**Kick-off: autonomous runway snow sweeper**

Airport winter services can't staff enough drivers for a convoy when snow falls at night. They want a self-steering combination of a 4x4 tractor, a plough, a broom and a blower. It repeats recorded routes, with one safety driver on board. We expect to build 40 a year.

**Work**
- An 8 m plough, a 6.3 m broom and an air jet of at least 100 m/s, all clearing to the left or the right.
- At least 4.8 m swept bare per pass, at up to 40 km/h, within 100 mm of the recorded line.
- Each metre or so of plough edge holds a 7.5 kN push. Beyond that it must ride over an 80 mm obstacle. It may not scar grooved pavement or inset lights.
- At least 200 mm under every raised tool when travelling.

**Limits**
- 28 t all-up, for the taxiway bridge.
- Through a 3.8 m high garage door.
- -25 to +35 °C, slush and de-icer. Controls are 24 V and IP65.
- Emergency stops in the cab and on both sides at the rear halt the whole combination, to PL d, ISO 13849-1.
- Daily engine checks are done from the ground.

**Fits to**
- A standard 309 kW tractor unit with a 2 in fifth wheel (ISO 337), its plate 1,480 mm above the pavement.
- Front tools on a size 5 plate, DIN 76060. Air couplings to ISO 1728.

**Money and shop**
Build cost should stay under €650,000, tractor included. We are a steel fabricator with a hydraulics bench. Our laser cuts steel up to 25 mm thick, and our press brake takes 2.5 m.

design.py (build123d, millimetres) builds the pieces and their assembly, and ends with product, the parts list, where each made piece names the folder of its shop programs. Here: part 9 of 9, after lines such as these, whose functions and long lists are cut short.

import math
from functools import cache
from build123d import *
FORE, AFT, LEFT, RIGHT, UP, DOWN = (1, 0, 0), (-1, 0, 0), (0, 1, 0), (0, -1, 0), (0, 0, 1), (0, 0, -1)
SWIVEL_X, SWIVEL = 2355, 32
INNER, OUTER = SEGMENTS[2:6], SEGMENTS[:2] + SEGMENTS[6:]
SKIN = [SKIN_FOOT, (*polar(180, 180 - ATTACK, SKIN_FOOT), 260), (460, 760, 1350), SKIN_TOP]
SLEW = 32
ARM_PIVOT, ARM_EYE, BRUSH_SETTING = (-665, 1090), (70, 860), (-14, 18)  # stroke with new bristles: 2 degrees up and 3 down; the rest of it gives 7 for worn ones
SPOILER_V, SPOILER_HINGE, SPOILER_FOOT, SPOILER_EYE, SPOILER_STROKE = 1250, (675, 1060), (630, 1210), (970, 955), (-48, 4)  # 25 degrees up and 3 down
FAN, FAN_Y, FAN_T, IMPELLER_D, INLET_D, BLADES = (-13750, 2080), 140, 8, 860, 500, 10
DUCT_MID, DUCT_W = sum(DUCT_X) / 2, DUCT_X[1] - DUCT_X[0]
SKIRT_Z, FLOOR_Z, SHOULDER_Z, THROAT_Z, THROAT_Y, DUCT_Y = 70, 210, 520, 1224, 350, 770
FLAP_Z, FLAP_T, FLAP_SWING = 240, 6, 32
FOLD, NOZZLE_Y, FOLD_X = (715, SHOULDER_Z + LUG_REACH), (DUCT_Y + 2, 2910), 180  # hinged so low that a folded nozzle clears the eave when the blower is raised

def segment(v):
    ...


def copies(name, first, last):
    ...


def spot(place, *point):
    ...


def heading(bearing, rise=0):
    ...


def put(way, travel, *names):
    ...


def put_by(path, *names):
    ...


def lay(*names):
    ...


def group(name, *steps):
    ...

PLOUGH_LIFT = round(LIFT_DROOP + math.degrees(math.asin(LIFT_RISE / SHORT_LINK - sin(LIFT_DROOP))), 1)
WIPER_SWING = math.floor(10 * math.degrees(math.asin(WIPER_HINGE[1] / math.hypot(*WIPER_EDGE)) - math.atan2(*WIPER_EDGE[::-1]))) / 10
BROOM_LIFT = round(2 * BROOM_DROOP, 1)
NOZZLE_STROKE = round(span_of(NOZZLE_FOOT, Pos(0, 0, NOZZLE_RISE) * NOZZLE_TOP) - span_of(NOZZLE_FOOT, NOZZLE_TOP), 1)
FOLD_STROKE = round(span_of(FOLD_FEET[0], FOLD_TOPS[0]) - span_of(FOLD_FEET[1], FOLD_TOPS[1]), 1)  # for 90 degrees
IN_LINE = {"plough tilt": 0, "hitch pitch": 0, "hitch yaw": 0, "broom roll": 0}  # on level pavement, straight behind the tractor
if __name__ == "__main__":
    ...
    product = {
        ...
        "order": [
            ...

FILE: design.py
            group("blade 3",
                lay("Inner skin-1"), put(heading(SWIVEL + 90), 730, "Rib-5", "Rib-6"), put(heading(SWIVEL, 68.2), 20, "Inner top rail-1"), put(heading(SWIVEL + 180), 130, "Rod foot-2"),
                put(heading(SWIVEL + 180), 130, "Foot gusset-2")),
            group("segment 3",
                lay("@blade 3"), put(heading(SWIVEL + 90), 1120, "Inner strip-1"), put(heading(SWIVEL + 90), 1100, "Inner clamp bar-1"), put(heading(SWIVEL, 40), 690, *copies("Screw M10x50", 11, 15)),
                put(heading(SWIVEL), 60, "Inner deflector-1"), put_by([(heading(SWIVEL, -21.8), 42), (FORE, 510)], "Washer bolt-7"),
                put_by([(heading(SWIVEL, -21.8), 42), (LEFT, 760)], "Washer bolt-8", "Washer bolt-9"), put(UP, 380, "Joint cover-2"), put(heading(SWIVEL + 180, 85), 20, "Cover strip-2"),
                put(heading(SWIVEL, 5), 40, "Rivet-3", "Rivet-4"), put(UP, 170, "Rod stud-2"), put(UP, 160, "Lamp rod-2"), put(UP, 30, "Work lamp-6")),
            group("blade 4",
                lay("Inner skin-2"), put(heading(SWIVEL + 90), 730, "Rib-7", "Rib-8"), put(heading(SWIVEL, 68.2), 20, "Inner top rail-2"), put(heading(SWIVEL), 160, "Tow ring-1")),
            group("segment 4",
                lay("@blade 4"), put(heading(SWIVEL + 90), 1120, "Inner strip-2"), put(heading(SWIVEL + 90), 1100, "Inner clamp bar-2"), put(heading(SWIVEL, 40), 690, *copies("Screw M10x50", 16, 20)),
                put(heading(SWIVEL), 60, "Inner deflector-2"), put_by([(heading(SWIVEL, -21.8), 42), (FORE, 510)], "Washer bolt-10"),
                put_by([(heading(SWIVEL, -21.8), 42), (LEFT, 760)], "Washer bolt-11", "Washer bolt-12"), put(UP, 380, "Joint cover-3"), put(heading(SWIVEL + 180, 85), 20, "Cover strip-3"),
                put(heading(SWIVEL, 5), 40, "Rivet-5", "Rivet-6")),
            group("blade 5",
                lay("Inner skin-3"), put(heading(SWIVEL + 90), 730, "Rib-9", "Rib-10"), put(heading(SWIVEL, 68.2), 20, "Inner top rail-3")),
            group("segment 5",
                lay("@blade 5"), put(heading(SWIVEL + 90), 1120, "Inner strip-3"), put(heading(SWIVEL + 90), 1100, "Inner clamp bar-3"), put(heading(SWIVEL, 40), 690, *copies("Screw M10x50", 21, 25)),
                put(heading(SWIVEL), 60, "Inner deflector-3"), put_by([(heading(SWIVEL, -21.8), 42), (FORE, 510)], "Washer bolt-13"),
                put_by([(heading(SWIVEL, -21.8), 42), (LEFT, 760)], "Washer bolt-14", "Washer bolt-15")),
            group("blade 6",
                lay("Inner skin-4"), put(heading(SWIVEL + 90), 730, "Rib-11", "Rib-12"), put(heading(SWIVEL, 68.2), 20, "Inner top rail-4"), put(heading(SWIVEL + 90), 160, "Rod foot-3"),
                put(heading(SWIVEL + 90), 140, "Foot gusset-3")),
            group("segment 6",
                lay("@blade 6"), put(heading(SWIVEL + 90), 1120, "Inner strip-4"), put(heading(SWIVEL + 90), 1100, "Inner clamp bar-4"), put(heading(SWIVEL, 40), 690, *copies("Screw M10x50", 26, 30)),
                put(heading(SWIVEL), 60, "Inner deflector-4"), put_by([(heading(SWIVEL, -21.8), 42), (FORE, 510)], "Washer bolt-16"),
                put_by([(heading(SWIVEL, -21.8), 42), (LEFT, 760)], "Washer bolt-17", "Washer bolt-18"), put(UP, 380, "Joint cover-4"), put(heading(SWIVEL + 180, 85), 20, "Cover strip-4"),
                put(heading(SWIVEL, 5), 40, "Rivet-7", "Rivet-8"), put(UP, 80, "Rod stud-3"), put(UP, 160, "Lamp rod-3"), put(UP, 30, "Work lamp-7")),
            group("right strip frame",
                lay("Strip tube-1"), put(DOWN, 60, "Strip arm-1", "Strip arm-2"), put(UP, 20, "Strip lever-1", "Strip lever-2"), put(heading(-58), 50, "Boss-2", "Boss-3"),
                put(heading(-58), 60, "Bush-12", "Bush-13")),
            group("right strip",
                lay("@right strip frame"), put(heading(32), 20, "Finishing strip-1", "Finishing strip-2"), put(heading(32), 20, "Strip clamp-1", "Strip clamp-2"),
                put(heading(32), 60, *copies("Bolt M8x40", 1, 8))),
            group("left strip frame",
                lay("Strip tube-2"), put(DOWN, 60, "Strip arm-3", "Strip arm-4"), put(UP, 20, "Strip lever-3", "Strip lever-4"), put(heading(122), 50, "Boss-4", "Boss-5"),
                put(heading(122), 60, "Bush-14", "Bush-15")),
            group("left strip",
                lay("@left strip frame"), put(heading(32), 20, "Finishing strip-3", "Finishing strip-4"), put(heading(32), 20, "Strip clamp-3", "Strip clamp-4"),
                put(heading(32), 60, *copies("Bolt M8x40", 9, 16))),
            group("plough",
                lay("@plough carrier"), put(heading(SWIVEL, 30), 20, "Swing link-1"), put(heading(SWIVEL, 70.59), 250, "Segment spring-1", "Segment spring-2"),
                put_by([(heading(SWIVEL + 90), 364), (UP, 550)], "Swing rod-1"), put(heading(SWIVEL, 30), 170, "Swing link-2"), put(heading(SWIVEL, 70.59), 290, "Segment spring-3", "Segment spring-4"),
                put_by([(heading(SWIVEL + 90), 365), (UP, 550)], "Swing rod-3"), put(heading(SWIVEL, 30), 20, "Swing link-3"), put(heading(SWIVEL, 70.59), 250, "Segment spring-5", "Segment spring-6"),
                put_by([(heading(SWIVEL + 90), 365), (UP, 550)], "Swing rod-5"), put(heading(SWIVEL, 30), 20, "Swing link-4"), put(heading(SWIVEL, 70.59), 250, "Segment spring-7", "Segment spring-8"),
                put_by([(heading(SWIVEL + 90), 365), (UP, 550)], "Swing rod-7"), put(heading(SWIVEL, 30), 20, "Swing link-5"),
                put(heading(SWIVEL, 70.59), 250, "Segment spring-9", "Segment spring-10"), put_by([(heading(SWIVEL + 90), 365), (UP, 550)], "Swing rod-9"),
                put(heading(SWIVEL, 30), 20, "Swing link-6"), put(heading(SWIVEL, 70.59), 250, "Segment spring-11", "Segment spring-12"),
                put_by([(heading(SWIVEL + 90), 365), (UP, 550)], "Swing rod-11"), put(heading(SWIVEL, 30), 170, "Swing link-7"), put(heading(SWIVEL, 70.59), 290, "Segment spring-13", "Segment spring-14"),
                put_by([(heading(SWIVEL + 90), 365), (UP, 550)], "Swing rod-13"), put(heading(SWIVEL, 30), 20, "Swing link-8"), put(heading(SWIVEL, 70.59), 250, "Segment spring-15", "Segment spring-16"),
                put(heading(SWIVEL + 90), 380, "Swing rod-15"), put(DOWN, 590, "@right plough castor"), put(DOWN, 590, "@left plough castor"),
                put(heading(SWIVEL + 180), 40, "Bolt M10x16-1", "Bolt M10x16-2"), put(heading(SWIVEL + 180, 60), 90, *copies("Swing link", 9, 16)), put(UP, 1120, "@segment 1"),
                put(UP, 1120, "@segment 8"), put(UP, 1370, "@segment 2"), put(UP, 1370, "@segment 7"), put(UP, 1270, "@segment 3"), put(UP, 1270, "@segment 4"), put(UP, 1270, "@segment 5"),
                put(UP, 1270, "@segment 6"), put_by([(heading(SWIVEL + 90), 364), (UP, 220)], "Swing rod-2"),
                put_by([(heading(SWIVEL + 90), 365), (UP, 220)], "Swing rod-4", "Swing rod-6", "Swing rod-8", "Swing rod-10", "Swing rod-12", "Swing rod-14"),
                put(heading(SWIVEL + 90), 380, "Swing rod-16"), put(heading(SWIVEL - 90), 60, "Lock nut M20-1", "Lock nut M20-2"),
                put_by([(heading(SWIVEL - 90), 30), (UP, 850)], *copies("Lock nut M20", 3, 16)), put_by([(heading(SWIVEL + 90), 365), (UP, 1470)], *copies("Swing rod", 17, 30)),
                put(heading(SWIVEL + 90), 380, "Swing rod-31", "Swing rod-32"), put(heading(SWIVEL - 90), 60, "Lock nut M20-17", "Lock nut M20-18"),
                put_by([(heading(SWIVEL - 90), 30), (UP, 810)], *copies("Lock nut M20", 19, 32)), put(DOWN, 100, "@right strip"), put(DOWN, 100, "@left strip"),
                put_by([(heading(-58), 140), (DOWN, 200)], "Pin-20"), put(heading(-58), 140, "Pin-21"), put_by([(heading(122), 140), (DOWN, 200)], "Pin-22"), put(heading(122), 140, "Pin-23"),
                put_by([(heading(32), 60), (DOWN, 560)], "Strip barrel-1", "Strip rod-1"), put_by([(heading(32), 60), (DOWN, 560)], "Strip barrel-2", "Strip rod-2"), put(heading(-58), 140, "Pin-24"),
                put(heading(122), 140, "Pin-25"), put(heading(-58), 140, "Pin-26"), put(heading(122), 140, "Pin-27"), put_by([(heading(122), 60), (AFT, 200)], "Pin nut-22", "Pin nut-23"),
                put_by([(heading(-58), 60), (RIGHT, 200)], "Pin nut-24"), put_by([(heading(-58), 60), (DOWN, 200)], "Pin nut-25"), put_by([(heading(122), 60), (UP, 200)], "Pin nut-26"),
                put_by([(heading(-58), 60), (UP, 200)], "Pin nut-27"), put_by([(heading(122), 60), (UP, 200)], "Pin nut-28"), put_by([(heading(-58), 60), (UP, 200)], "Pin nut-29")),
            group("neck",
                lay("Shoe plate-1"), put(UP, 140, "Kingpin-1"), put(UP, 40, "Neck post-1"), put(UP, 20, *copies("Post gusset", 1, 4)), put(UP, 20, "Post cap-1"), put(UP, 20, "Post head-1"),
                put(UP, 20, "Post cap-2"), put(LEFT, 20, "Neck tube-1"), put(LEFT, 20, "Neck floor-1"), put(UP, 20, "Neck roof-1"), put(UP, 20, "Neck cheek-1", "Neck cheek-2"),
                put(UP, 20, "Neck flange-1"), put(UP, 20, "Socket panel-1"), put(UP, 20, "Line hoop-1"), put(UP, 20, "Curtain arm-1", "Curtain arm-2"),
                put(UP, 20, "Curtain hanger-1", "Curtain hanger-2"), put(LEFT, 20, "Curtain rail-1")),

            group("main frame",
                lay("Front beam-1"), put(UP, 20, "Diaphragm-1"), put(UP, 20, "Rear beam-1"), put(UP, 20, "Beam nose-1"), put(UP, 20, "Beam tail-1"), put(UP, 20, "Lifting eye-1", "Lifting eye-2"),
                put(UP, 20, *copies("Pipe clamp", 1, 8)), put(LEFT, 20, "Slew seat-1"), put(UP, 20, "Seat gusset-1", "Seat gusset-2"), put(DOWN, 20, "Anchor plate-1"), put(DOWN, 20, "Anchor end-1"),
                put(AFT, 20, "Lug-33", "Lug-34"), put(RIGHT, 30, "Anchor side-1"), put(DOWN, 20, "Anchor web-1"), put(DOWN, 20, "Anchor plate-2"), put(LEFT, 520, "Goose plate-1", "Goose plate-2"),
                put(RIGHT, 20, "Goose shoulder-1"), put(LEFT, 20, "Goose shoulder-2"), put(DOWN, 60, "Goose cheek-1", "Goose cheek-2"), put(DOWN, 710, "Goose flange-1"),
                put(RIGHT, 20, "Goose brace-1"), put(LEFT, 20, "Goose brace-2"), put(FORE, 20, "Rail-1", "Rail-2"), put(FORE, 20, "Rail cap-1", "Rail cap-2"),
                put(UP, 20, "Crossmember-1", "Crossmember-2"), put(UP, 20, *copies("Outrigger", 1, 4)), put(UP, 20, "Front outrigger-1", "Front outrigger-2"), put(UP, 20, *copies("Spring stub", 1, 4)),
                put(FORE, 20, *copies("Spring pad", 1, 4)), put(UP, 20, "Tail plate-1"), put(FORE, 20, "Tail cheek-1", "Tail cheek-2"), put(FORE, 20, "Right deck-1"), put(FORE, 20, "Left deck-1"),
                put(FORE, 20, "Nozzle hanger-1"), put(LEFT, 20, "Nozzle gusset-1", "Nozzle gusset-2"), put(FORE, 20, *copies("Lug", 65, 72)), put(UP, 20, "Lug-73", "Lug-74"),
                put(DOWN, 200, "Tail step-1"), put(FORE, 320, "Tail step-2"), put(DOWN, 200, "Tail step-3"), put(FORE, 320, "Tail step-4"), put(DOWN, 380, "Tail rib-1", "Tail rib-2"),
                put(RIGHT, 20, "Outrigger cap-1"), put(LEFT, 20, "Outrigger cap-2"), put(DOWN, 20, "Chock board-1"), put(RIGHT, 200, "Chock shelf-1"), put(AFT, 20, "Chock shelf-2"),
                put(DOWN, 70, "Chock lip-1"), put(AFT, 20, "Chock lip-2")),
            group("turntable",
                lay("Turntable-1"), put(heading(SWIVEL), 20, "Hanger plate-1"), put(heading(SWIVEL), 20, "Hanger rib-1", "Hanger rib-2"), put(heading(SWIVEL + 90), 20, "Table rib-1", "Table rib-2"),
                put(heading(SWIVEL + 180), 20, "Table rib-3"), put(heading(SWIVEL + 90), 20, "Table rib-4"), put(heading(SWIVEL + 180), 20, *copies("Lug", 37, 48)), put(UP, 20, "Crank post-1"),
                put(heading(4), 20, "Lug-35", "Lug-36")),
            group("lower broom arm",
                lay("Lower lift arm-1"), put(heading(122), 20, "Wide torsion tube-1"), put(heading(122), 20, "Lower lift arm-2"), put(heading(-58), 50, "Boss-6"), put(heading(122), 50, "Boss-7"),
                put(heading(-58), 50, "Boss-8"), put(heading(122), 50, "Boss-9"), put(heading(-58), 60, "Bush-16"), put(heading(122), 60, "Bush-17"), put(heading(-58), 60, "Bush-18"),
                put(heading(122), 60, "Bush-19")),
            group("upper broom arm",
                lay("Upper lift arm-1"), put(heading(122), 20, "Wide torsion tube-2"), put(heading(122), 20, "Upper lift arm-2"), put(heading(-58), 50, "Boss-10"), put(heading(122), 50, "Boss-11"),
                put(heading(-58), 50, "Boss-12"), put(heading(122), 50, "Boss-13"), put(heading(-58), 60, "Bush-20"), put(heading(122), 60, "Bush-21"), put(heading(-58), 60, "Bush-22"),
                put(heading(122), 60, "Bush-23")),
            group("tower",
                lay("Tower plate-1"), put(UP, 290, "Spine-1"), put(heading(-148), 20, "Valve guard-1", "Valve guard-2"), put(UP, 370, *copies("Lug", 49, 60)),
                put(heading(SWIVEL - 90), 20, *copies("Lug", 61, 64))),
            group("broom carrier",
                lay("Spar-1"), put(UP, 270, "Spar-2"), put(UP, 20, "Saddle-1"), put(UP, 20, "Tongue-3", "Tongue-4"), put(UP, 880, "Shroud-1"), put(heading(SWIVEL), 20, "Shroud-2"),
                put(UP, 880, "Shroud-3"), put(UP, 900, "Shroud end-1", "Shroud end-2"), put(UP, 230, "Shroud rib-1", "Shroud rib-2"), put(UP, 260, *copies("Hinge rib", 1, 4)),
                put(heading(-58), 20, "Inner cheek-1"), put(heading(122), 20, "Inner cheek-2"), put(heading(-58), 20, *copies("Cheek spacer", 1, 3)),
                put(heading(122), 20, *copies("Cheek spacer", 4, 6)), put(heading(-58), 20, "Outer cheek-1"), put(heading(122), 20, "Outer cheek-2"), put(UP, 40, *copies("Hose stand", 1, 4)),
                put(heading(SWIVEL + 180), 140, *copies("Broom castor arm", 1, 4)), put(UP, 620, "Castor housing-1", "Castor housing-2"), put(UP, 330, "Castor cap-1", "Castor cap-2"),
                put(DOWN, 350, "Castor stop-3", "Castor stop-4"), put(heading(SWIVEL + 180), 70, "Bush-24"), put(heading(SWIVEL), 70, "Bush-25")),
            group("core",
                lay("Core web-1"), put(UP, 420, "Core half-1", "Core half-2")),
            group("right core end",
                lay("Core disc-1"), put(heading(SWIVEL - 90), 60, "Drive hub-1")),
            group("left core end",
                lay("Core disc-2"), put(heading(SWIVEL + 90), 60, "Drive hub-2")),
            group("brush",
                lay("@core"), put(heading(SWIVEL - 90), 3170, *copies("Cassette", 1, 20)), put(heading(SWIVEL + 90), 3170, *copies("Cassette", 21, 40)),
                put(heading(SWIVEL - 90), 50, "@right core end"), put(heading(SWIVEL + 90), 50, "@left core end"), put(heading(SWIVEL - 90), 60, *copies("Bolt M12x35", 2, 9)),
                put(heading(SWIVEL + 90), 60, *copies("Bolt M12x35", 10, 17))),
            group("right twin fork",
                lay("Castor crown-3"), put(UP, 20, "Castor stem-3"), put(FORE, 20, "Twin leg-1"), put(RIGHT, 230, "Twin axle-1")),
            group("right broom castor",
                lay("@right twin fork"), put(RIGHT, 210, "Castor rim-1", "Castor tyre-3"), put(LEFT, 210, "Castor rim-2", "Castor tyre-4"), put(RIGHT, 60, "Pin nut-62"), put(LEFT, 60, "Pin nut-63")),
            group("left twin fork",
                lay("Castor crown-4"), put(UP, 20, "Castor stem-4"), put(FORE, 20, "Twin leg-2"), put(RIGHT, 230, "Twin axle-2")),
            group("left broom castor",
                lay("@left twin fork"), put(RIGHT, 210, "Castor rim-3", "Castor tyre-5"), put(LEFT, 210, "Castor rim-4", "Castor tyre-6"), put(RIGHT, 60, "Pin nut-64"), put(LEFT, 60, "Pin nut-65")),
            group("right brush arm",
                lay("Broom arm-1"), put(heading(-58), 20, "Arm rib-1"), put(heading(-58), 50, "Boss-14"), put(heading(122), 50, "Boss-15"), put(heading(-58), 60, "Bush-26"),
                put(heading(122), 60, "Bush-27")),
            group("right peak lever",
                lay("Peak lever-1"), put(heading(-58), 50, *copies("Boss", 18, 20)), put(heading(-58), 60, *copies("Bush", 30, 32))),
            group("right hub link",
                lay("Hub link-1"), put(heading(-58), 20, "Cheek spacer-7"), put(heading(-58), 20, "Hub link-2")),
            group("left brush arm",
                lay("Broom arm-2"), put(heading(122), 20, "Arm rib-2"), put(heading(122), 50, "Boss-16"), put(heading(-58), 50, "Boss-17"), put(heading(122), 60, "Bush-28"),
                put(heading(-58), 60, "Bush-29")),
            group("left peak lever",
                lay("Peak lever-2"), put(heading(122), 50, *copies("Boss", 21, 23)), put(heading(122), 60, *copies("Bush", 33, 35))),
            group("left hub link",
                lay("Hub link-3"), put(heading(122), 20, "Cheek spacer-8"), put(heading(122), 20, "Hub link-4")),
            group("spoiler sheet",
                lay("Spoiler-2"), put(heading(-58), 20, "Spoiler-1"), put(heading(122), 20, "Spoiler-3"), put(heading(32, 47.84), 20, "Spoiler bracket-1", "Spoiler bracket-2"),
                put(heading(-58), 20, "Spoiler end-1"), put(heading(122), 20, "Spoiler end-2"), put(heading(122), 50, *copies("Boss", 24, 27)), put(heading(122), 60, *copies("Bush", 36, 39))),
            group("spoiler",
                lay("@spoiler sheet"), put(heading(32, -52.43), 20, *copies("Stripper", 1, 3)), put(heading(32, -52.43), 20, *copies("Stripper bar", 1, 3)),
                put(heading(32, -52.43), 50, *copies("Bolt M10x30", 13, 21)), put(heading(-148, 52.43), 620, *copies("Lock nut M10", 1, 9))),
            group("broom",
                lay("@broom carrier"), put(heading(-148), 140, "@right brush arm"), put(heading(-148), 140, "@left brush arm"), put(UP, 100, "@right peak lever"), put(UP, 100, "@left peak lever"),
                put(heading(-58), 140, "Pin-50"), put(heading(122), 140, "Pin-51"), put(heading(-58), 140, "Pin-52"), put(heading(122), 140, "Pin-53"),
                put_by([(heading(122), 60), (AFT, 200)], "Pin nut-52"), put_by([(heading(-58), 60), (RIGHT, 200)], "Pin nut-53"), put_by([(heading(122), 60), (LEFT, 200)], "Pin nut-54"),
                put_by([(heading(-58), 60), (FORE, 200)], "Pin nut-55"), put(heading(32, -3.33), 90, "@right hub link"), put(heading(32, -3.33), 90, "@left hub link"), put(heading(-58), 140, "Pin-42"),
                put_by([(heading(122), 140), (DOWN, 200)], "Pin-43"), put(heading(122), 140, "Pin-44"), put_by([(heading(-58), 140), (DOWN, 200)], "Pin-45"),
                put_by([(heading(122), 60), (LEFT, 200)], "Pin nut-44"), put(heading(-58), 60, "Pin nut-45"), put_by([(heading(-58), 60), (FORE, 200)], "Pin nut-46"),
                put(heading(122), 60, "Pin nut-47"), put(DOWN, 100, "@spoiler"), put_by([(heading(122), 140), (heading(32), 200)], "Pin-56"),
                put_by([(heading(-58), 140), (heading(32), 200)], "Pin-57"), put(heading(-58), 60, "Pin nut-58"), put(heading(122), 60, "Pin nut-59"),
                put(heading(-148, 60.88), 170, "Setting barrel-1", "Setting rod-1"), put(heading(-148, 60.88), 170, "Setting barrel-2", "Setting rod-2"),
                put(heading(32, 53.13), 110, "Setting barrel-3", "Setting rod-3"), put(heading(32, 53.13), 110, "Setting barrel-4", "Setting rod-4"), put(heading(-58), 140, "Pin-54"),
                put(heading(122), 140, "Pin-55"), put_by([(heading(122), 140), (heading(32, 53.13), 200)], "Pin-58"), put_by([(heading(-58), 140), (heading(32, 53.13), 200)], "Pin-59"),
                put(heading(-58), 140, "Pin-46"), put(heading(122), 140, "Pin-47"), put_by([(heading(122), 140), (heading(32), 200)], "Pin-48"),
                put_by([(heading(-58), 140), (heading(32), 200)], "Pin-49"), put_by([(heading(122), 60), (UP, 200)], "Pin nut-56"), put_by([(heading(-58), 60), (UP, 200)], "Pin nut-57"),
                put(heading(-58), 60, "Pin nut-60"), put(heading(122), 60, "Pin nut-61"), put_by([(heading(122), 60), (LEFT, 200)], "Pin nut-48"),
                put_by([(heading(-58), 60), (FORE, 200)], "Pin nut-49"), put(heading(-58), 60, "Pin nut-50"), put(heading(122), 60, "Pin nut-51"), put(DOWN, 820, "@brush"),
                put(heading(SLEW - 90), 130, "Broom motor-1", "Broom shaft-1"), put(heading(SLEW + 90), 130, "Broom motor-2", "Broom shaft-2"),
                put_by([(heading(-58), 51), (heading(32), 200)], "Bolt M16x40-1"), put_by([(heading(-58), 51), (heading(32, 30), 200)], "Bolt M16x40-2", "Bolt M16x40-3"),
                put_by([(heading(-58), 51), (heading(32, 30), 290)], "Bolt M16x40-4"), put_by([(heading(-58), 51), (DOWN, 250)], "Bolt M16x40-5"),
                put_by([(heading(-58), 51), (DOWN, 200)], "Bolt M16x40-6", "Bolt M16x40-7"), put_by([(heading(-58), 51), (heading(32, -30), 200)], "Bolt M16x40-8"),
                put_by([(heading(122), 51), (heading(32), 200)], "Bolt M16x40-9"), put_by([(heading(122), 51), (heading(32, -30), 200)], "Bolt M16x40-10"),
                put_by([(heading(122), 51), (DOWN, 200)], "Bolt M16x40-11", "Bolt M16x40-12"), put_by([(heading(122), 51), (DOWN, 250)], "Bolt M16x40-13"),
                put_by([(heading(122), 51), (heading(32, 30), 290)], "Bolt M16x40-14"), put_by([(heading(122), 51), (heading(32, 30), 200)], "Bolt M16x40-15", "Bolt M16x40-16"),
                put(DOWN, 860, "@right broom castor"), put(DOWN, 850, "@left broom castor"), put(heading(SLEW + 180), 40, "Bolt M10x16-3", "Bolt M10x16-4"), put(UP, 310, "Nut M20-1", "Nut M20-2"),
                put(UP, 440, "Bolt M20x150-1", "Bolt M20x150-2")),
            group("fan case",
                lay("Fan drive side-1"), put(UP, 20, "Scroll-1"), put(FORE, 370, "Elbow-1"), put(UP, 20, "Fan inlet side-1"), put(LEFT, 180, "Inlet ring-1"), put(UP, 20, "Inlet guard-1"),
                put(UP, 20, *copies("Fan boss", 1, 4))),
            group("impeller",
                lay("Impeller disc-1"), put(RIGHT, 90, "Drive hub-3"), put(UP, 20, "Impeller blade-1"), put(LEFT, 20, "Impeller blade-2", "Impeller blade-3"),
                put(heading(-180, 18), 20, "Impeller blade-4"), put(heading(-180, 54), 20, "Impeller blade-5"), put(UP, 20, "Impeller blade-6"), put(heading(0, 54), 20, "Impeller blade-7"),
                put(heading(180, 72), 20, "Impeller blade-8"), put(heading(0, 72), 20, "Impeller blade-9"), put(heading(0, 36), 20, "Impeller blade-10"), put(UP, 20, "Impeller ring-1")),
            group("fan rotor",
                lay("Fan cover-1"), put(RIGHT, 130, "Fan motor-1", "Fan shaft-1"), put(RIGHT, 510, "Bolt M12x35-18", "Bolt M12x35-21"), put_by([(RIGHT, 48), (UP, 90)], "Bolt M12x35-19"),
                put_by([(RIGHT, 48), (AFT, 130)], "Bolt M12x35-20"), put(LEFT, 110, "@impeller"), put(LEFT, 90, "Hub washer-1"), put(LEFT, 110, "Bolt M16x40-33")),
            group("fan",
                lay("@fan case"), put(RIGHT, 210, "@fan rotor"), put(RIGHT, 40, *copies("Bolt M8x20", 1, 8))),
            group("power pack",
                lay("Sweeper engine-1"), put(FORE, 910, "Splitter-1"), put(FORE, 920, *copies("Bolt M12x35", 22, 27)), put(FORE, 700, "Main pump-1", "Main pump-2"), put(FORE, 700, "Service pump-1"),
                put(FORE, 710, *copies("Bolt M16x40", 38, 49))),
            group("fuel tank",
                lay("Tank base-1"), put(UP, 20, "Tank shell-1"), put(UP, 20, "Tank shell-2"), put(UP, 1210, "Tank baffle-1"), put(UP, 20, "Fuel lid-1"), put(UP, 1220, "Fuel pipe-1", "Fuel pipe-2"),
                put(UP, 40, "Tank filler-1")),
            group("oil tank",
                lay("Tank base-2"), put(UP, 20, "Tank shell-3"), put(UP, 20, "Tank shell-4"), put(UP, 1210, "Tank baffle-2"), put(UP, 20, "Oil lid-1"), put(UP, 1220, *copies("Oil pipe", 1, 3)),
                put(UP, 40, "Tank filler-2")),
            group("trailer controller",
                lay("Controller case-2"), put(UP, 70, *copies("Board spacer", 5, 8)), put(UP, 60, "Controller board-2"), put(UP, 70, *copies("Screw M3x12", 5, 8)),
                put(RIGHT, 30, *copies("Gland", 5, 8)), put(UP, 20, "Controller gasket-2"), put(UP, 30, "Controller lid-2"), put(UP, 40, *copies("Bolt M8x20", 13, 16))),
            group("lower nozzle arm",
                lay("Short link-5"), put(UP, 20, "Torsion tube-3"), put(heading(0, 76.23), 20, "Short link-6"), put(RIGHT, 60, "Bush-40"), put(LEFT, 60, "Bush-41"), put(RIGHT, 60, "Bush-42"),
                put(LEFT, 60, "Bush-43")),
            group("upper nozzle arm",
                lay("Short link-7"), put(UP, 20, "Torsion tube-4"), put(heading(0, 76.23), 20, "Short link-8"), put(RIGHT, 60, "Bush-44"), put(LEFT, 60, "Bush-45"), put(RIGHT, 60, "Bush-46"),
                put(LEFT, 60, "Bush-47")),
            group("flap",
                lay("Flap bar-1"), put(heading(90, 58), 20, "Flap hub-1"), put(heading(90, 58), 20, "Flap-1")),
            group("diverter box",
                lay("Diverter back-1"), put(UP, 20, "Diverter floor-1"), put(UP, 20, "Diverter shoulder-1", "Diverter shoulder-2"), put(UP, 20, "Diverter front-1"),
                put(UP, 20, "Diverter rib-1", "Diverter rib-2"), put(UP, 590, *copies("Lug", 75, 96)), put(UP, 20, "@flap"), put(UP, 20, "Throat plate-1")),
            group("diverter",
                lay("@diverter box"), put(AFT, 60, "Flap pivot-1"), put(FORE, 80, "Flap actuator-1", "Actuator shaft-1"), put(FORE, 150, "Bolt M10x25-13", "Bolt M10x25-14"),
                put(UP, 20, "Throat collar-1"), put(UP, 20, "Collar frame-1"), put(UP, 50, *copies("Bolt M8x25", 3, 6)), put(FORE, 20, "Access cover-1", "Diverter skirt-1"),
                put(FORE, 20, "Diverter rail-1"), put(FORE, 40, *copies("Bolt M8x20", 17, 20), *copies("Bolt M8x25", 7, 10))),
            group("right nozzle box",
                lay("Nozzle wrap-1"), put(UP, 20, "Nozzle side-1", "Nozzle side-2"), put(heading(90, -21.91), 360, "Nozzle bar-1"), put(DOWN, 610, "Nozzle bar-2", "Nozzle bar-3"),
                put(LEFT, 1760, "Nozzle floor-1"), put(UP, 20, "Nozzle hinge-1", "Nozzle hinge-2"), put(UP, 20, "Lug-97", "Lug-98"), put(FORE, 60, "Bush-48"), put(AFT, 60, "Bush-49")),
            group("left nozzle box",
                lay("Nozzle wrap-2"), put(UP, 20, "Nozzle side-3", "Nozzle side-4"), put(LEFT, 610, *copies("Nozzle bar", 4, 6)), put(DOWN, 1760, "Nozzle floor-2"),
                put(heading(-90, -21.91), 20, "Nozzle hinge-3", "Nozzle hinge-4"), put(UP, 20, "Lug-99", "Lug-100"), put(AFT, 60, "Bush-50"), put(FORE, 60, "Bush-51")),
            group("hood frame",
                lay("Roof seam-1"), put(LEFT, 130, "Rear keel-1", "Front keel-1"), put(DOWN, 20, "Rear bow-1", "Front bow-1"), put(RIGHT, 20, "Hinge post-1"), put(LEFT, 20, "Hinge post-2"),
                put(RIGHT, 20, "Hood post-1"), put(LEFT, 20, "Hood post-2"), put(DOWN, 20, "Hinge foot-1", "Hinge foot-2", "Post foot-1", "Post foot-2"), put(AFT, 20, "Wall web-1", "Wall web-2"),
                put(RIGHT, 20, *copies("Lug", 101, 104)), put(LEFT, 20, *copies("Lug", 105, 108)), put(heading(-180, 5.7), 20, "Back wall-1"), put(RIGHT, 20, "Latch keeper-1"),
                put(LEFT, 20, "Latch keeper-2"), put(DOWN, 20, "Strut bracket-1", "Strut bracket-2")),
            group("right nozzle",
                lay("@right nozzle box"), put(FORE, 20, "Nozzle skirt-1"), put(AFT, 20, "Nozzle skirt-2"), put(FORE, 20, "Nozzle rail-1"), put(AFT, 20, "Nozzle rail-2"),
                put(FORE, 40, *copies("Rivet", 11, 15)), put(AFT, 40, *copies("Rivet", 16, 20))),
            group("left nozzle",
                lay("@left nozzle box"), put(AFT, 20, "Nozzle skirt-3"), put(FORE, 20, "Nozzle skirt-4"), put(AFT, 20, "Nozzle rail-3"), put(FORE, 20, "Nozzle rail-4"),
                put(AFT, 40, *copies("Rivet", 21, 25)), put(FORE, 40, *copies("Rivet", 26, 30))),
            group("right shell frame",
                lay("Middle stile-1"), put(AFT, 20, "Rear shell rail-1", "Rear shell rail-2"), put(FORE, 20, "Front shell rail-1", "Front shell rail-2"), put(AFT, 20, "Hinge stile-1"),
                put(FORE, 20, "Latch stile-1"), put(LEFT, 20, *copies("Roof bar", 1, 3)), put(LEFT, 20, "Hinge arm-1", "Hinge arm-2"), put(UP, 50, "Boss-28", "Boss-29"),
                put(LEFT, 50, "Strut bracket-3"), put(RIGHT, 20, "Latch spacer-1"), put(UP, 60, "Bush-52", "Bush-53")),
            group("right shell",
                lay("@right shell frame"), put(UP, 20, *copies("Shell pad", 1, 6)), put(RIGHT, 20, *copies("Shell pad", 7, 15)), put(RIGHT, 130, "Right hood side-1"),
                put(heading(180, 87.19), 180, "Right roof-1"), put(RIGHT, 20, "Hood grille-1"), put(RIGHT, 70, "Stop button-1"), put(LEFT, 130, "Panel nut-1"),
                put(RIGHT, 110, "Latch case-1", "Latch spindle-1"), put(LEFT, 40, "Panel nut-3"), put(heading(-180, 86.42), 20, "Beacon foot-1", "Beacon foot-2"),
                put(heading(-180, 86.42), 30, "Tail beacon-1"), put(heading(-180, 86.42), 30, "Hood beacon-1")),
            group("left shell frame",
                lay("Middle stile-2"), put(AFT, 20, "Rear shell rail-3", "Rear shell rail-4"), put(FORE, 20, "Front shell rail-3", "Front shell rail-4"), put(AFT, 20, "Hinge stile-2"),
                put(FORE, 20, "Latch stile-2"), put(RIGHT, 20, *copies("Roof bar", 4, 6)), put(RIGHT, 20, "Hinge arm-3", "Hinge arm-4"), put(UP, 50, "Boss-30", "Boss-31"),
                put(RIGHT, 50, "Strut bracket-4"), put(LEFT, 20, "Latch spacer-2"), put(UP, 60, "Bush-54", "Bush-55")),
            group("left shell",
                lay("@left shell frame"), put(UP, 20, *copies("Shell pad", 16, 21)), put(LEFT, 20, *copies("Shell pad", 22, 30)), put(LEFT, 130, "Left hood side-1"),
                put(heading(180, 87.19), 180, "Left roof-1"), put(LEFT, 20, "Hood grille-2"), put(LEFT, 70, "Stop button-2"), put(RIGHT, 130, "Panel nut-2"),
                put(LEFT, 110, "Latch case-2", "Latch spindle-2"), put(RIGHT, 40, "Panel nut-4")),
            group("exhaust",
                lay("Exhaust pipe-1"), put(DOWN, 270, "Exhaust flange-1")),
            group("left mudguard",
                lay("Trailer mudguard-1"), put(LEFT, 20, "Mudguard rim-1")),
            group("right mudguard",
                lay("Trailer mudguard-2"), put(RIGHT, 20, "Mudguard rim-2")),
            group("trailer",
                lay("@neck"), put_by([(FORE, 65), (UP, 20)], "Bolt M24x45-5", "Bolt M24x45-9"), put(FORE, 70, *copies("Bolt M24x45", 6, 8), *copies("Bolt M24x45", 10, 12)),
                put(FORE, 40, *copies("Trailer plug", 1, 4)), put(FORE, 40, "Supply coupling-1"), put(FORE, 40, "Brake coupling-1"), put(AFT, 50, "@main frame"),
                put(LEFT, 20, "Slew case-1", "Slew ring-1"), put(DOWN, 120, *copies("Bolt M16x100", 1, 12)), put(AFT, 110, "Slew barrel-1", "Slew rod-1"), put(heading(-86), 960, "@turntable"),
                put(DOWN, 80, *copies("Bolt M20x60", 9, 20)), put(DOWN, 150, "Pin-28", "Pin-29"), put(UP, 60, "Pin nut-30", "Pin nut-31"), put(heading(SWIVEL + 180, -13.34), 2030, "@lower broom arm"),
                put(heading(-148, -7.18), 100, "@upper broom arm"), put(heading(-148, 3.84), 110, "Broom barrel-1", "Broom rod-1"), put(heading(-148, 3.84), 110, "Broom barrel-2", "Broom rod-2"),
                put_by([(heading(SWIVEL + 90), 130), (DOWN, 390)], "Pin-30"), put_by([(heading(SWIVEL - 90), 120), (DOWN, 390)], "Pin-31"), put(heading(SWIVEL - 90), 140, "Pin-32", "Pin-34"),
                put(heading(SWIVEL + 90), 140, "Pin-33", "Pin-35"), put_by([(heading(SWIVEL - 90), 36), (DOWN, 480)], "Pin nut-32", "Pin nut-37"),
                put_by([(heading(SWIVEL + 90), 36), (DOWN, 480)], "Pin nut-33", "Pin nut-34", "Pin nut-36"), put_by([(heading(-58), 37), (heading(-148, -30), 200)], "Pin nut-35"),
                put(heading(SWIVEL + 180), 120, "@tower"), put_by([(heading(122), 130), (UP, 478), (heading(-148), 200)], "Pin-36"),
                put_by([(heading(-58), 119), (UP, 478), (heading(-148), 200)], "Pin-37"), put(heading(SWIVEL - 90), 140, "Pin-38", "Pin-40"), put(heading(SWIVEL + 90), 140, "Pin-39", "Pin-41"),
                put_by([(heading(SWIVEL - 90), 36), (DOWN, 370)], "Pin nut-38", "Pin nut-41", "Pin nut-43"), put_by([(heading(SWIVEL + 90), 36), (DOWN, 140)], "Pin nut-39", "Pin nut-40"),
                put_by([(heading(122), 37), (heading(32, -30), 200)], "Pin nut-42"), put(heading(-148), 20, "Valve block-2"), put(heading(-148), 150, "Bolt M10x25-11", "Bolt M10x25-12"),
                put(DOWN, 140, "@broom"), put_by([(heading(32), 140), (heading(122), 274), (heading(32), 200)], "Pin-60"), put(heading(32), 140, "Pin-61"),
                put_by([(heading(-148), 46), (heading(-58), 231), (UP, 200)], "Pin nut-66"), put_by([(heading(-148), 60), (LEFT, 200)], "Pin nut-67"),
                put(DOWN, 510, "Trailer axle-1", "Trailer hub-1", "Trailer hub-2"), put(DOWN, 620, *copies("Bolt M16x40", 17, 32)), put(RIGHT, 20, "Air receiver-1"), put(LEFT, 20, "Air receiver-2"),
                put(DOWN, 360, *copies("Bolt M10x20", 5, 8)), put(AFT, 30, "Tail lamp-1", "Tail lamp-2"), put(RIGHT, 30, "Marker lamp-1"), put(LEFT, 30, "Marker lamp-2"),
                put_by([(UP, 236), (RIGHT, 370)], "Wheel chock-2"), put_by([(UP, 51), (RIGHT, 200)], "Wheel chock-1"), put_by([(AFT, 1645), (UP, 20)], "@fan"),
                put(RIGHT, 60, "Bolt M16x40-34", "Bolt M16x40-36"), put(LEFT, 60, "Bolt M16x40-35", "Bolt M16x40-37"), put(UP, 40, *copies("Engine mount", 1, 4)), put(UP, 1280, "@power pack"),
                put(UP, 1790, *copies("Bolt M16x40", 50, 53)), put(UP, 20, "@fuel tank"), put(UP, 20, "@oil tank"), put(UP, 40, *copies("Bolt M10x20", 9, 16)), put(UP, 20, "Cooler-1"),
                put(UP, 20, "Battery-1", "Battery-2"), put(UP, 260, "Air filter-1"), put(UP, 20, "Urea tank-1"), put(UP, 20, "Valve block-3"),
                put_by([(UP, 32), (RIGHT, 90)], "Bolt M10x20-17", "Bolt M10x20-19"), put_by([(UP, 32), (AFT, 800)], "Bolt M10x20-18", "Bolt M10x20-20"), put(UP, 1210, *copies("Bolt M10x20", 21, 30)),
                put_by([(UP, 130), (LEFT, 1400)], "@trailer controller"), put_by([(DOWN, 36), (LEFT, 20)], "Bolt M8x25-1", "Bolt M8x25-2"), put(heading(0, -13.77), 380, "@lower nozzle arm"),
                put(heading(0, -13.77), 5000, "@upper nozzle arm"), put_by([(heading(0, 21.42), 532), (DOWN, 20)], "Nozzle barrel-1", "Nozzle rod-1"),
                put_by([(LEFT, 132), (DOWN, 470)], "Pin-62", "Pin-66"), put(RIGHT, 1040, "Pin-63"), put(LEFT, 1040, "Pin-64"), put_by([(RIGHT, 132), (DOWN, 470)], "Pin-65"),
                put_by([(RIGHT, 36), (DOWN, 210)], "Pin nut-68"), put_by([(LEFT, 60), (DOWN, 470)], "Pin nut-69", "Pin nut-71"), put_by([(RIGHT, 60), (DOWN, 470)], "Pin nut-70", "Pin nut-72"),
                put_by([(FORE, 11), (DOWN, 300)], "@diverter"), put_by([(LEFT, 132), (DOWN, 20)], "Pin-67"), put(RIGHT, 140, "Pin-68", "Pin-70"), put(LEFT, 140, "Pin-69", "Pin-71"),
                put_by([(RIGHT, 60), (DOWN, 20)], "Pin nut-73", "Pin nut-75", "Pin nut-77"), put_by([(LEFT, 60), (DOWN, 20)], "Pin nut-74", "Pin nut-76"), put(UP, 590, "@right nozzle"),
                put(heading(90, 71.36), 350, "Fold barrel-2", "Fold rod-2"), put(UP, 290, "Left bay wall-1"), put(UP, 1690, "@hood frame"), put(UP, 40, "Bolt M12x25-1"),
                put_by([(UP, 40), (RIGHT, 330)], "Bolt M12x25-2"), put(UP, 40, "Bolt M12x25-3"), put_by([(UP, 40), (RIGHT, 330)], "Bolt M12x25-4"),
                put_by([(UP, 40), (FORE, 200)], "Bolt M12x25-5", "Bolt M12x25-6"), put(UP, 40, "Bolt M12x25-7"), put_by([(UP, 40), (LEFT, 330)], "Bolt M12x25-8"), put(UP, 40, "Bolt M12x25-9"),
                put_by([(UP, 40), (LEFT, 330)], "Bolt M12x25-10"), put_by([(UP, 1451), (heading(150), 2690)], "Bolt M12x25-11"), put_by([(UP, 40), (LEFT, 200)], "Bolt M12x25-12"),
                put_by([(FORE, 590), (heading(90, -60), 460)], "Bolt M8x16-8"), put_by([(FORE, 590), (LEFT, 200)], "Bolt M8x16-10"), put(FORE, 590, "Bolt M8x16-12", "Bolt M8x16-14"),
                put(LEFT, 150, "@left nozzle"), put(heading(-90, 82.43), 380, "Fold barrel-1", "Fold rod-1"), put_by([(FORE, 132), (UP, 550)], "Pin-72"), put_by([(FORE, 140), (LEFT, 200)], "Pin-75"),
                put_by([(FORE, 132), (UP, 550)], "Pin-77"), put_by([(AFT, 300), (RIGHT, 200)], "Pin-73"), put_by([(AFT, 132), (LEFT, 120)], "Pin-74"), put_by([(AFT, 132), (UP, 380)], "Pin-76"),
                put_by([(AFT, 60), (UP, 550)], "Pin nut-78", "Pin nut-83"), put_by([(FORE, 60), (UP, 200)], "Pin nut-79"), put_by([(FORE, 35), (heading(SWIVEL - 90), 1000)], "Pin nut-82"),
                put_by([(FORE, 60), (LEFT, 200)], "Pin nut-80"), put_by([(AFT, 35), (heading(SWIVEL + 90), 310)], "Pin nut-81"), put(AFT, 140, "Pin-78"), put_by([(FORE, 132), (UP, 20)], "Pin-79"),
                put_by([(FORE, 35), (heading(SWIVEL - 90), 70)], "Pin nut-84"), put_by([(AFT, 60), (UP, 20)], "Pin nut-85"), put(RIGHT, 130, "@right shell"), put(LEFT, 130, "@left shell"),
                put_by([(UP, 544), (FORE, 170), (UP, 700), (AFT, 20), (LEFT, 500), (FORE, 300)], "Pin-80"), put_by([(UP, 140), (FORE, 870), (DOWN, 100), (FORE, 300)], "Pin-81"),
                put_by([(UP, 1085), (heading(-26), 1462), (FORE, 200)], "Pin-82"), put_by([(UP, 140), (FORE, 920), (DOWN, 280), (RIGHT, 500), (FORE, 300)], "Pin-83"),
                put_by([(DOWN, 60), (AFT, 180), (DOWN, 100), (LEFT, 2800)], "Pin nut-86"), put_by([(DOWN, 60), (FORE, 160), (UP, 310), (FORE, 300)], "Pin nut-87"),
                put_by([(DOWN, 46), (RIGHT, 30), (FORE, 110), (RIGHT, 650), (FORE, 300)], "Pin nut-88"), put_by([(DOWN, 529), (FORE, 916), (LEFT, 200)], "Pin nut-89"),
                put_by([(heading(30.74), 300), (FORE, 200)], "Strut barrel-1", "Strut rod-1"), put_by([(heading(-30.74), 405), (RIGHT, 1343), (FORE, 200)], "Strut barrel-2", "Strut rod-2"),
                put_by([(DOWN, 50), (FORE, 200)], "Strut screw-1", "Strut screw-2"), put_by([(DOWN, 37), (FORE, 1193), (heading(30.74), 200)], "Strut screw-3"),
                put_by([(DOWN, 37), (heading(-30.74), 200)], "Strut screw-4"), put_by([(LEFT, 9), (UP, 920), (LEFT, 420), (FORE, 300)], "Latch cam-1"),
                put_by([(RIGHT, 17), (UP, 510), (FORE, 50), (UP, 530), (RIGHT, 710), (FORE, 300)], "Latch cam-2"), put_by([(LEFT, 13), (heading(180, -30), 991), (AFT, 200)], "Bolt M6x12-1"),
                put_by([(RIGHT, 13), (heading(180, -30), 991), (AFT, 200)], "Bolt M6x12-2"), put(UP, 260, "@exhaust"), put(UP, 50, "Bolt M10x25-15", "Bolt M10x25-16"), put(LEFT, 530, "@left mudguard"),
                put(RIGHT, 530, "@right mudguard"), put(DOWN, 640, *copies("Bolt M8x16", 3, 6)), put_by([(FORE, 900), (UP, 20)], "Right bay wall-1"),
                put_by([(FORE, 27), (RIGHT, 540)], "Bolt M8x16-7", "Bolt M8x16-9"), put(FORE, 600, "Bolt M8x16-11", "Bolt M8x16-13"), put(RIGHT, 430, "Trailer rim-1", "Trailer tyre-1"),
                put(LEFT, 430, "Trailer rim-2", "Trailer tyre-2"), put(RIGHT, 90, *copies("Wheel nut", 1, 10)), put(LEFT, 90, *copies("Wheel nut", 11, 20))),
            group("tractor controller",
                lay("Controller case-1"), put(UP, 70, *copies("Board spacer", 1, 4)), put(UP, 60, "Controller board-1"), put(UP, 70, *copies("Screw M3x12", 1, 4)),
                put(RIGHT, 30, *copies("Gland", 1, 4)), put(UP, 20, "Controller gasket-1"), put(UP, 30, "Controller lid-1"), put(UP, 40, *copies("Bolt M8x20", 9, 12))),
            lay("Chassis-1", *copies("Leaf spring", 1, 4), "Front axle-1", "Rear axle-1", "Truck engine-1", "Truck radiator-1", "Truck gearbox-1", "Front shaft-1", "Rear shaft-1", "Steering gear-1", "Pitman arm-1", "Drag link-1", "Track rod-1", "Right knuckle-1", "Left knuckle-1", "Front hub-1", "Front hub-2", "Front rim-1", "Front rim-2", "Front tyre-1", "Front tyre-2", "Rear hub-1", "Rear hub-2", "Twin rim-1", "Twin rim-2", *copies("Rear tyre", 1, 4), "Cab-1", "Cab roof-1", "Windscreen-1", "Right window-1", "Left window-1", "Sun visor-1", "Front panel-1", "Grille-1", "Right corner-1", "Left corner-1", "Right headlamp-1", "Left headlamp-1", "Bumper-1", "Right wheel arch-1", "Left wheel arch-1", "Right mirror-1", "Left mirror-1", "Kerb mirror-1", "Front mirror-1", "Right handle-1", "Left handle-1", "Right plough lamp-1", "Left plough lamp-1", "Seat-1", "Seat-2", "Dashboard-1", "Truck tank-1", "Tank strap-1", "Tank strap-2", "Truck urea tank-1", "Truck urea cap-1", "Battery box-1", "Silencer-1", "Right mudguard-1", "Left mudguard-1", *copies("Side marker", 1, 5), "Hitch pedestal-1", "Fifth wheel-1"),
            put(UP, 370, "@lamp bar"), put(UP, 110, *copies("Bolt M10x25", 1, 4)), put(UP, 310, *copies("Work lamp", 1, 4)), put(UP, 310, "Blue beacon-1"), put(UP, 310, "Radio aerial-1"),
            put(UP, 60, "Amber beacon-1", "Amber beacon-2"), put(UP, 50, "@antenna plate"), put(UP, 70, *copies("Bolt M10x25", 5, 8)), put(UP, 50, "Antenna-1"), put(UP, 110, "@catwalk"),
            put(UP, 60, *copies("Bolt M10x20", 1, 4)), put(FORE, 20, "Vehicle plate-1"), put(FORE, 80, *copies("Bolt M20x60", 1, 8)), put(FORE, 40, "@mount"),
            put(FORE, 70, *copies("Bolt M24x45", 1, 4)), put(LEFT, 20, "Valve block-1"), put(FORE, 160, "Bolt M10x25-9", "Bolt M10x25-10"), put(heading(0, 68), 700, "@lower lift arm"),
            put(heading(0, 68), 290, "@upper lift arm"), put(heading(0, 54.34), 710, "Lift barrel-1", "Lift rod-1"), put(LEFT, 380, "Pin-1", "Pin-3", "Pin-5"), put(RIGHT, 140, "Pin-2", "Pin-4"),
            put(RIGHT, 260, "Pin nut-1"), put_by([(LEFT, 35), (heading(SWIVEL), 530)], "Pin nut-2"), put_by([(RIGHT, 60), (UP, 750)], "Pin nut-3"), put_by([(LEFT, 36), (UP, 20)], "Pin nut-4"),
            put_by([(RIGHT, 36), (UP, 20)], "Pin nut-5"), put(UP, 120, "@headstock"), put(LEFT, 380, "Pin-9", "Pin-11", "Pin-13"), put(RIGHT, 140, "Pin-10", "Pin-12"), put(RIGHT, 260, "Pin nut-9"),
            put_by([(LEFT, 35), (heading(SWIVEL + 90), 1970)], "Pin nut-10"), put_by([(RIGHT, 60), (UP, 20)], "Pin nut-11", "Pin nut-13"), put_by([(LEFT, 60), (UP, 20)], "Pin nut-12"),
            put(heading(-47.99), 280, "Swivel barrel-1", "Swivel rod-1"), put(heading(117.23), 510, "Swivel barrel-2", "Swivel rod-2"), put_by([(DOWN, 132), (RIGHT, 940)], "Pin-14", "Pin-15"),
            put_by([(UP, 36), (RIGHT, 20)], "Pin nut-14", "Pin nut-15"), put(heading(SWIVEL), 120, "@plough"), put_by([(UP, 132), (RIGHT, 20)], "Pin-16"), put(UP, 140, "Pin-17"),
            put(DOWN, 60, "Pin nut-18"), put_by([(DOWN, 220), (RIGHT, 20)], "Pin nut-19"), put(DOWN, 480, "Pin-18", "Pin-19"), put(UP, 190, "Pin nut-20", "Pin nut-21"), put(AFT, 1200, "@trailer"),
            put(LEFT, 20, "Snow curtain-1"), put(LEFT, 20, "Curtain strip-1"), put_by([(FORE, 42), (UP, 20)], *copies("Bolt M10x30", 1, 5), *copies("Bolt M10x30", 8, 12)),
            put_by([(FORE, 42), (RIGHT, 20)], "Bolt M10x30-6", "Bolt M10x30-7"), put_by([(RIGHT, 170), (FORE, 600), (UP, 2000)], "Hitch lock-1"),
            put_by([(RIGHT, 150), (heading(SWIVEL + 90), 1050)], "Bolt M12x35-1"), put(UP, 20, "@tractor controller"), put_by([(DOWN, 150), (RIGHT, 1430)], "Bolt M8x16-1", "Bolt M8x16-2"),
        ],
        "show": [
            {"move": IN_LINE | {"plough lift": PLOUGH_LIFT, "broom lift": BROOM_LIFT, "right fold": -FOLD_STROKE, "spoiler lift": SPOILER_STROKE[0]}, "seconds": 1},
            {"move": IN_LINE | {"plough swivel": -2 * SWIVEL, "broom slew": -2 * SLEW, "brush setting": BRUSH_SETTING[1], "nozzle lift": NOZZLE_STROKE, "air diverter": 2 * FLAP_SWING, "steering": 30}, "seconds": 1.4},
            {"move": IN_LINE | {"plough lift": 0, "broom lift": 0, "brush setting": 0, "nozzle lift": 0, "steering": 0}, "seconds": 0.9},
            {"move": IN_LINE | {"spoiler lift": 0, "left fold": FOLD_STROKE, "right strip": WIPER_SWING, "left strip": WIPER_SWING, "fan": 270, "broom spin": 120}, "seconds": 0.8},
            {"light": True, "seconds": 0.2},
            {"move": IN_LINE | {"rear right wheel": 360, "broom spin": 840, "fan": 1260}, "seconds": 2, "steady": True},
        ],
        "spec": {
            "grams": 25_000_000, "volts": 24, "ip": 65,  # the IP number is the controllers'
            "loads": [
                {"on": "Inner skin-2", "newtons": 7500, "way": heading(SWIVEL + 180), "at": spot(segment(INNER[1]), SKIN[2][0] + 10, 0, SKIN[2][1])},  # a segment's share of the tractor's push
                {"joint": "broom spin", "newton_metres": 2000}, {"joint": "fan", "newton_metres": 400}, {"joint": "air diverter", "newton_metres": 300},
            ],
            "flows": [{"of": "air", "bar": 0.1, "in": [FAN[0] + 150, FAN_Y, FAN[1]], "out": [DUCT_MID, 400 - NOZZLE_Y[1], (SKIRT_Z + FLOOR_Z) / 2], "open": {"air diverter": 0}, "bore": 60}],
        },
    }
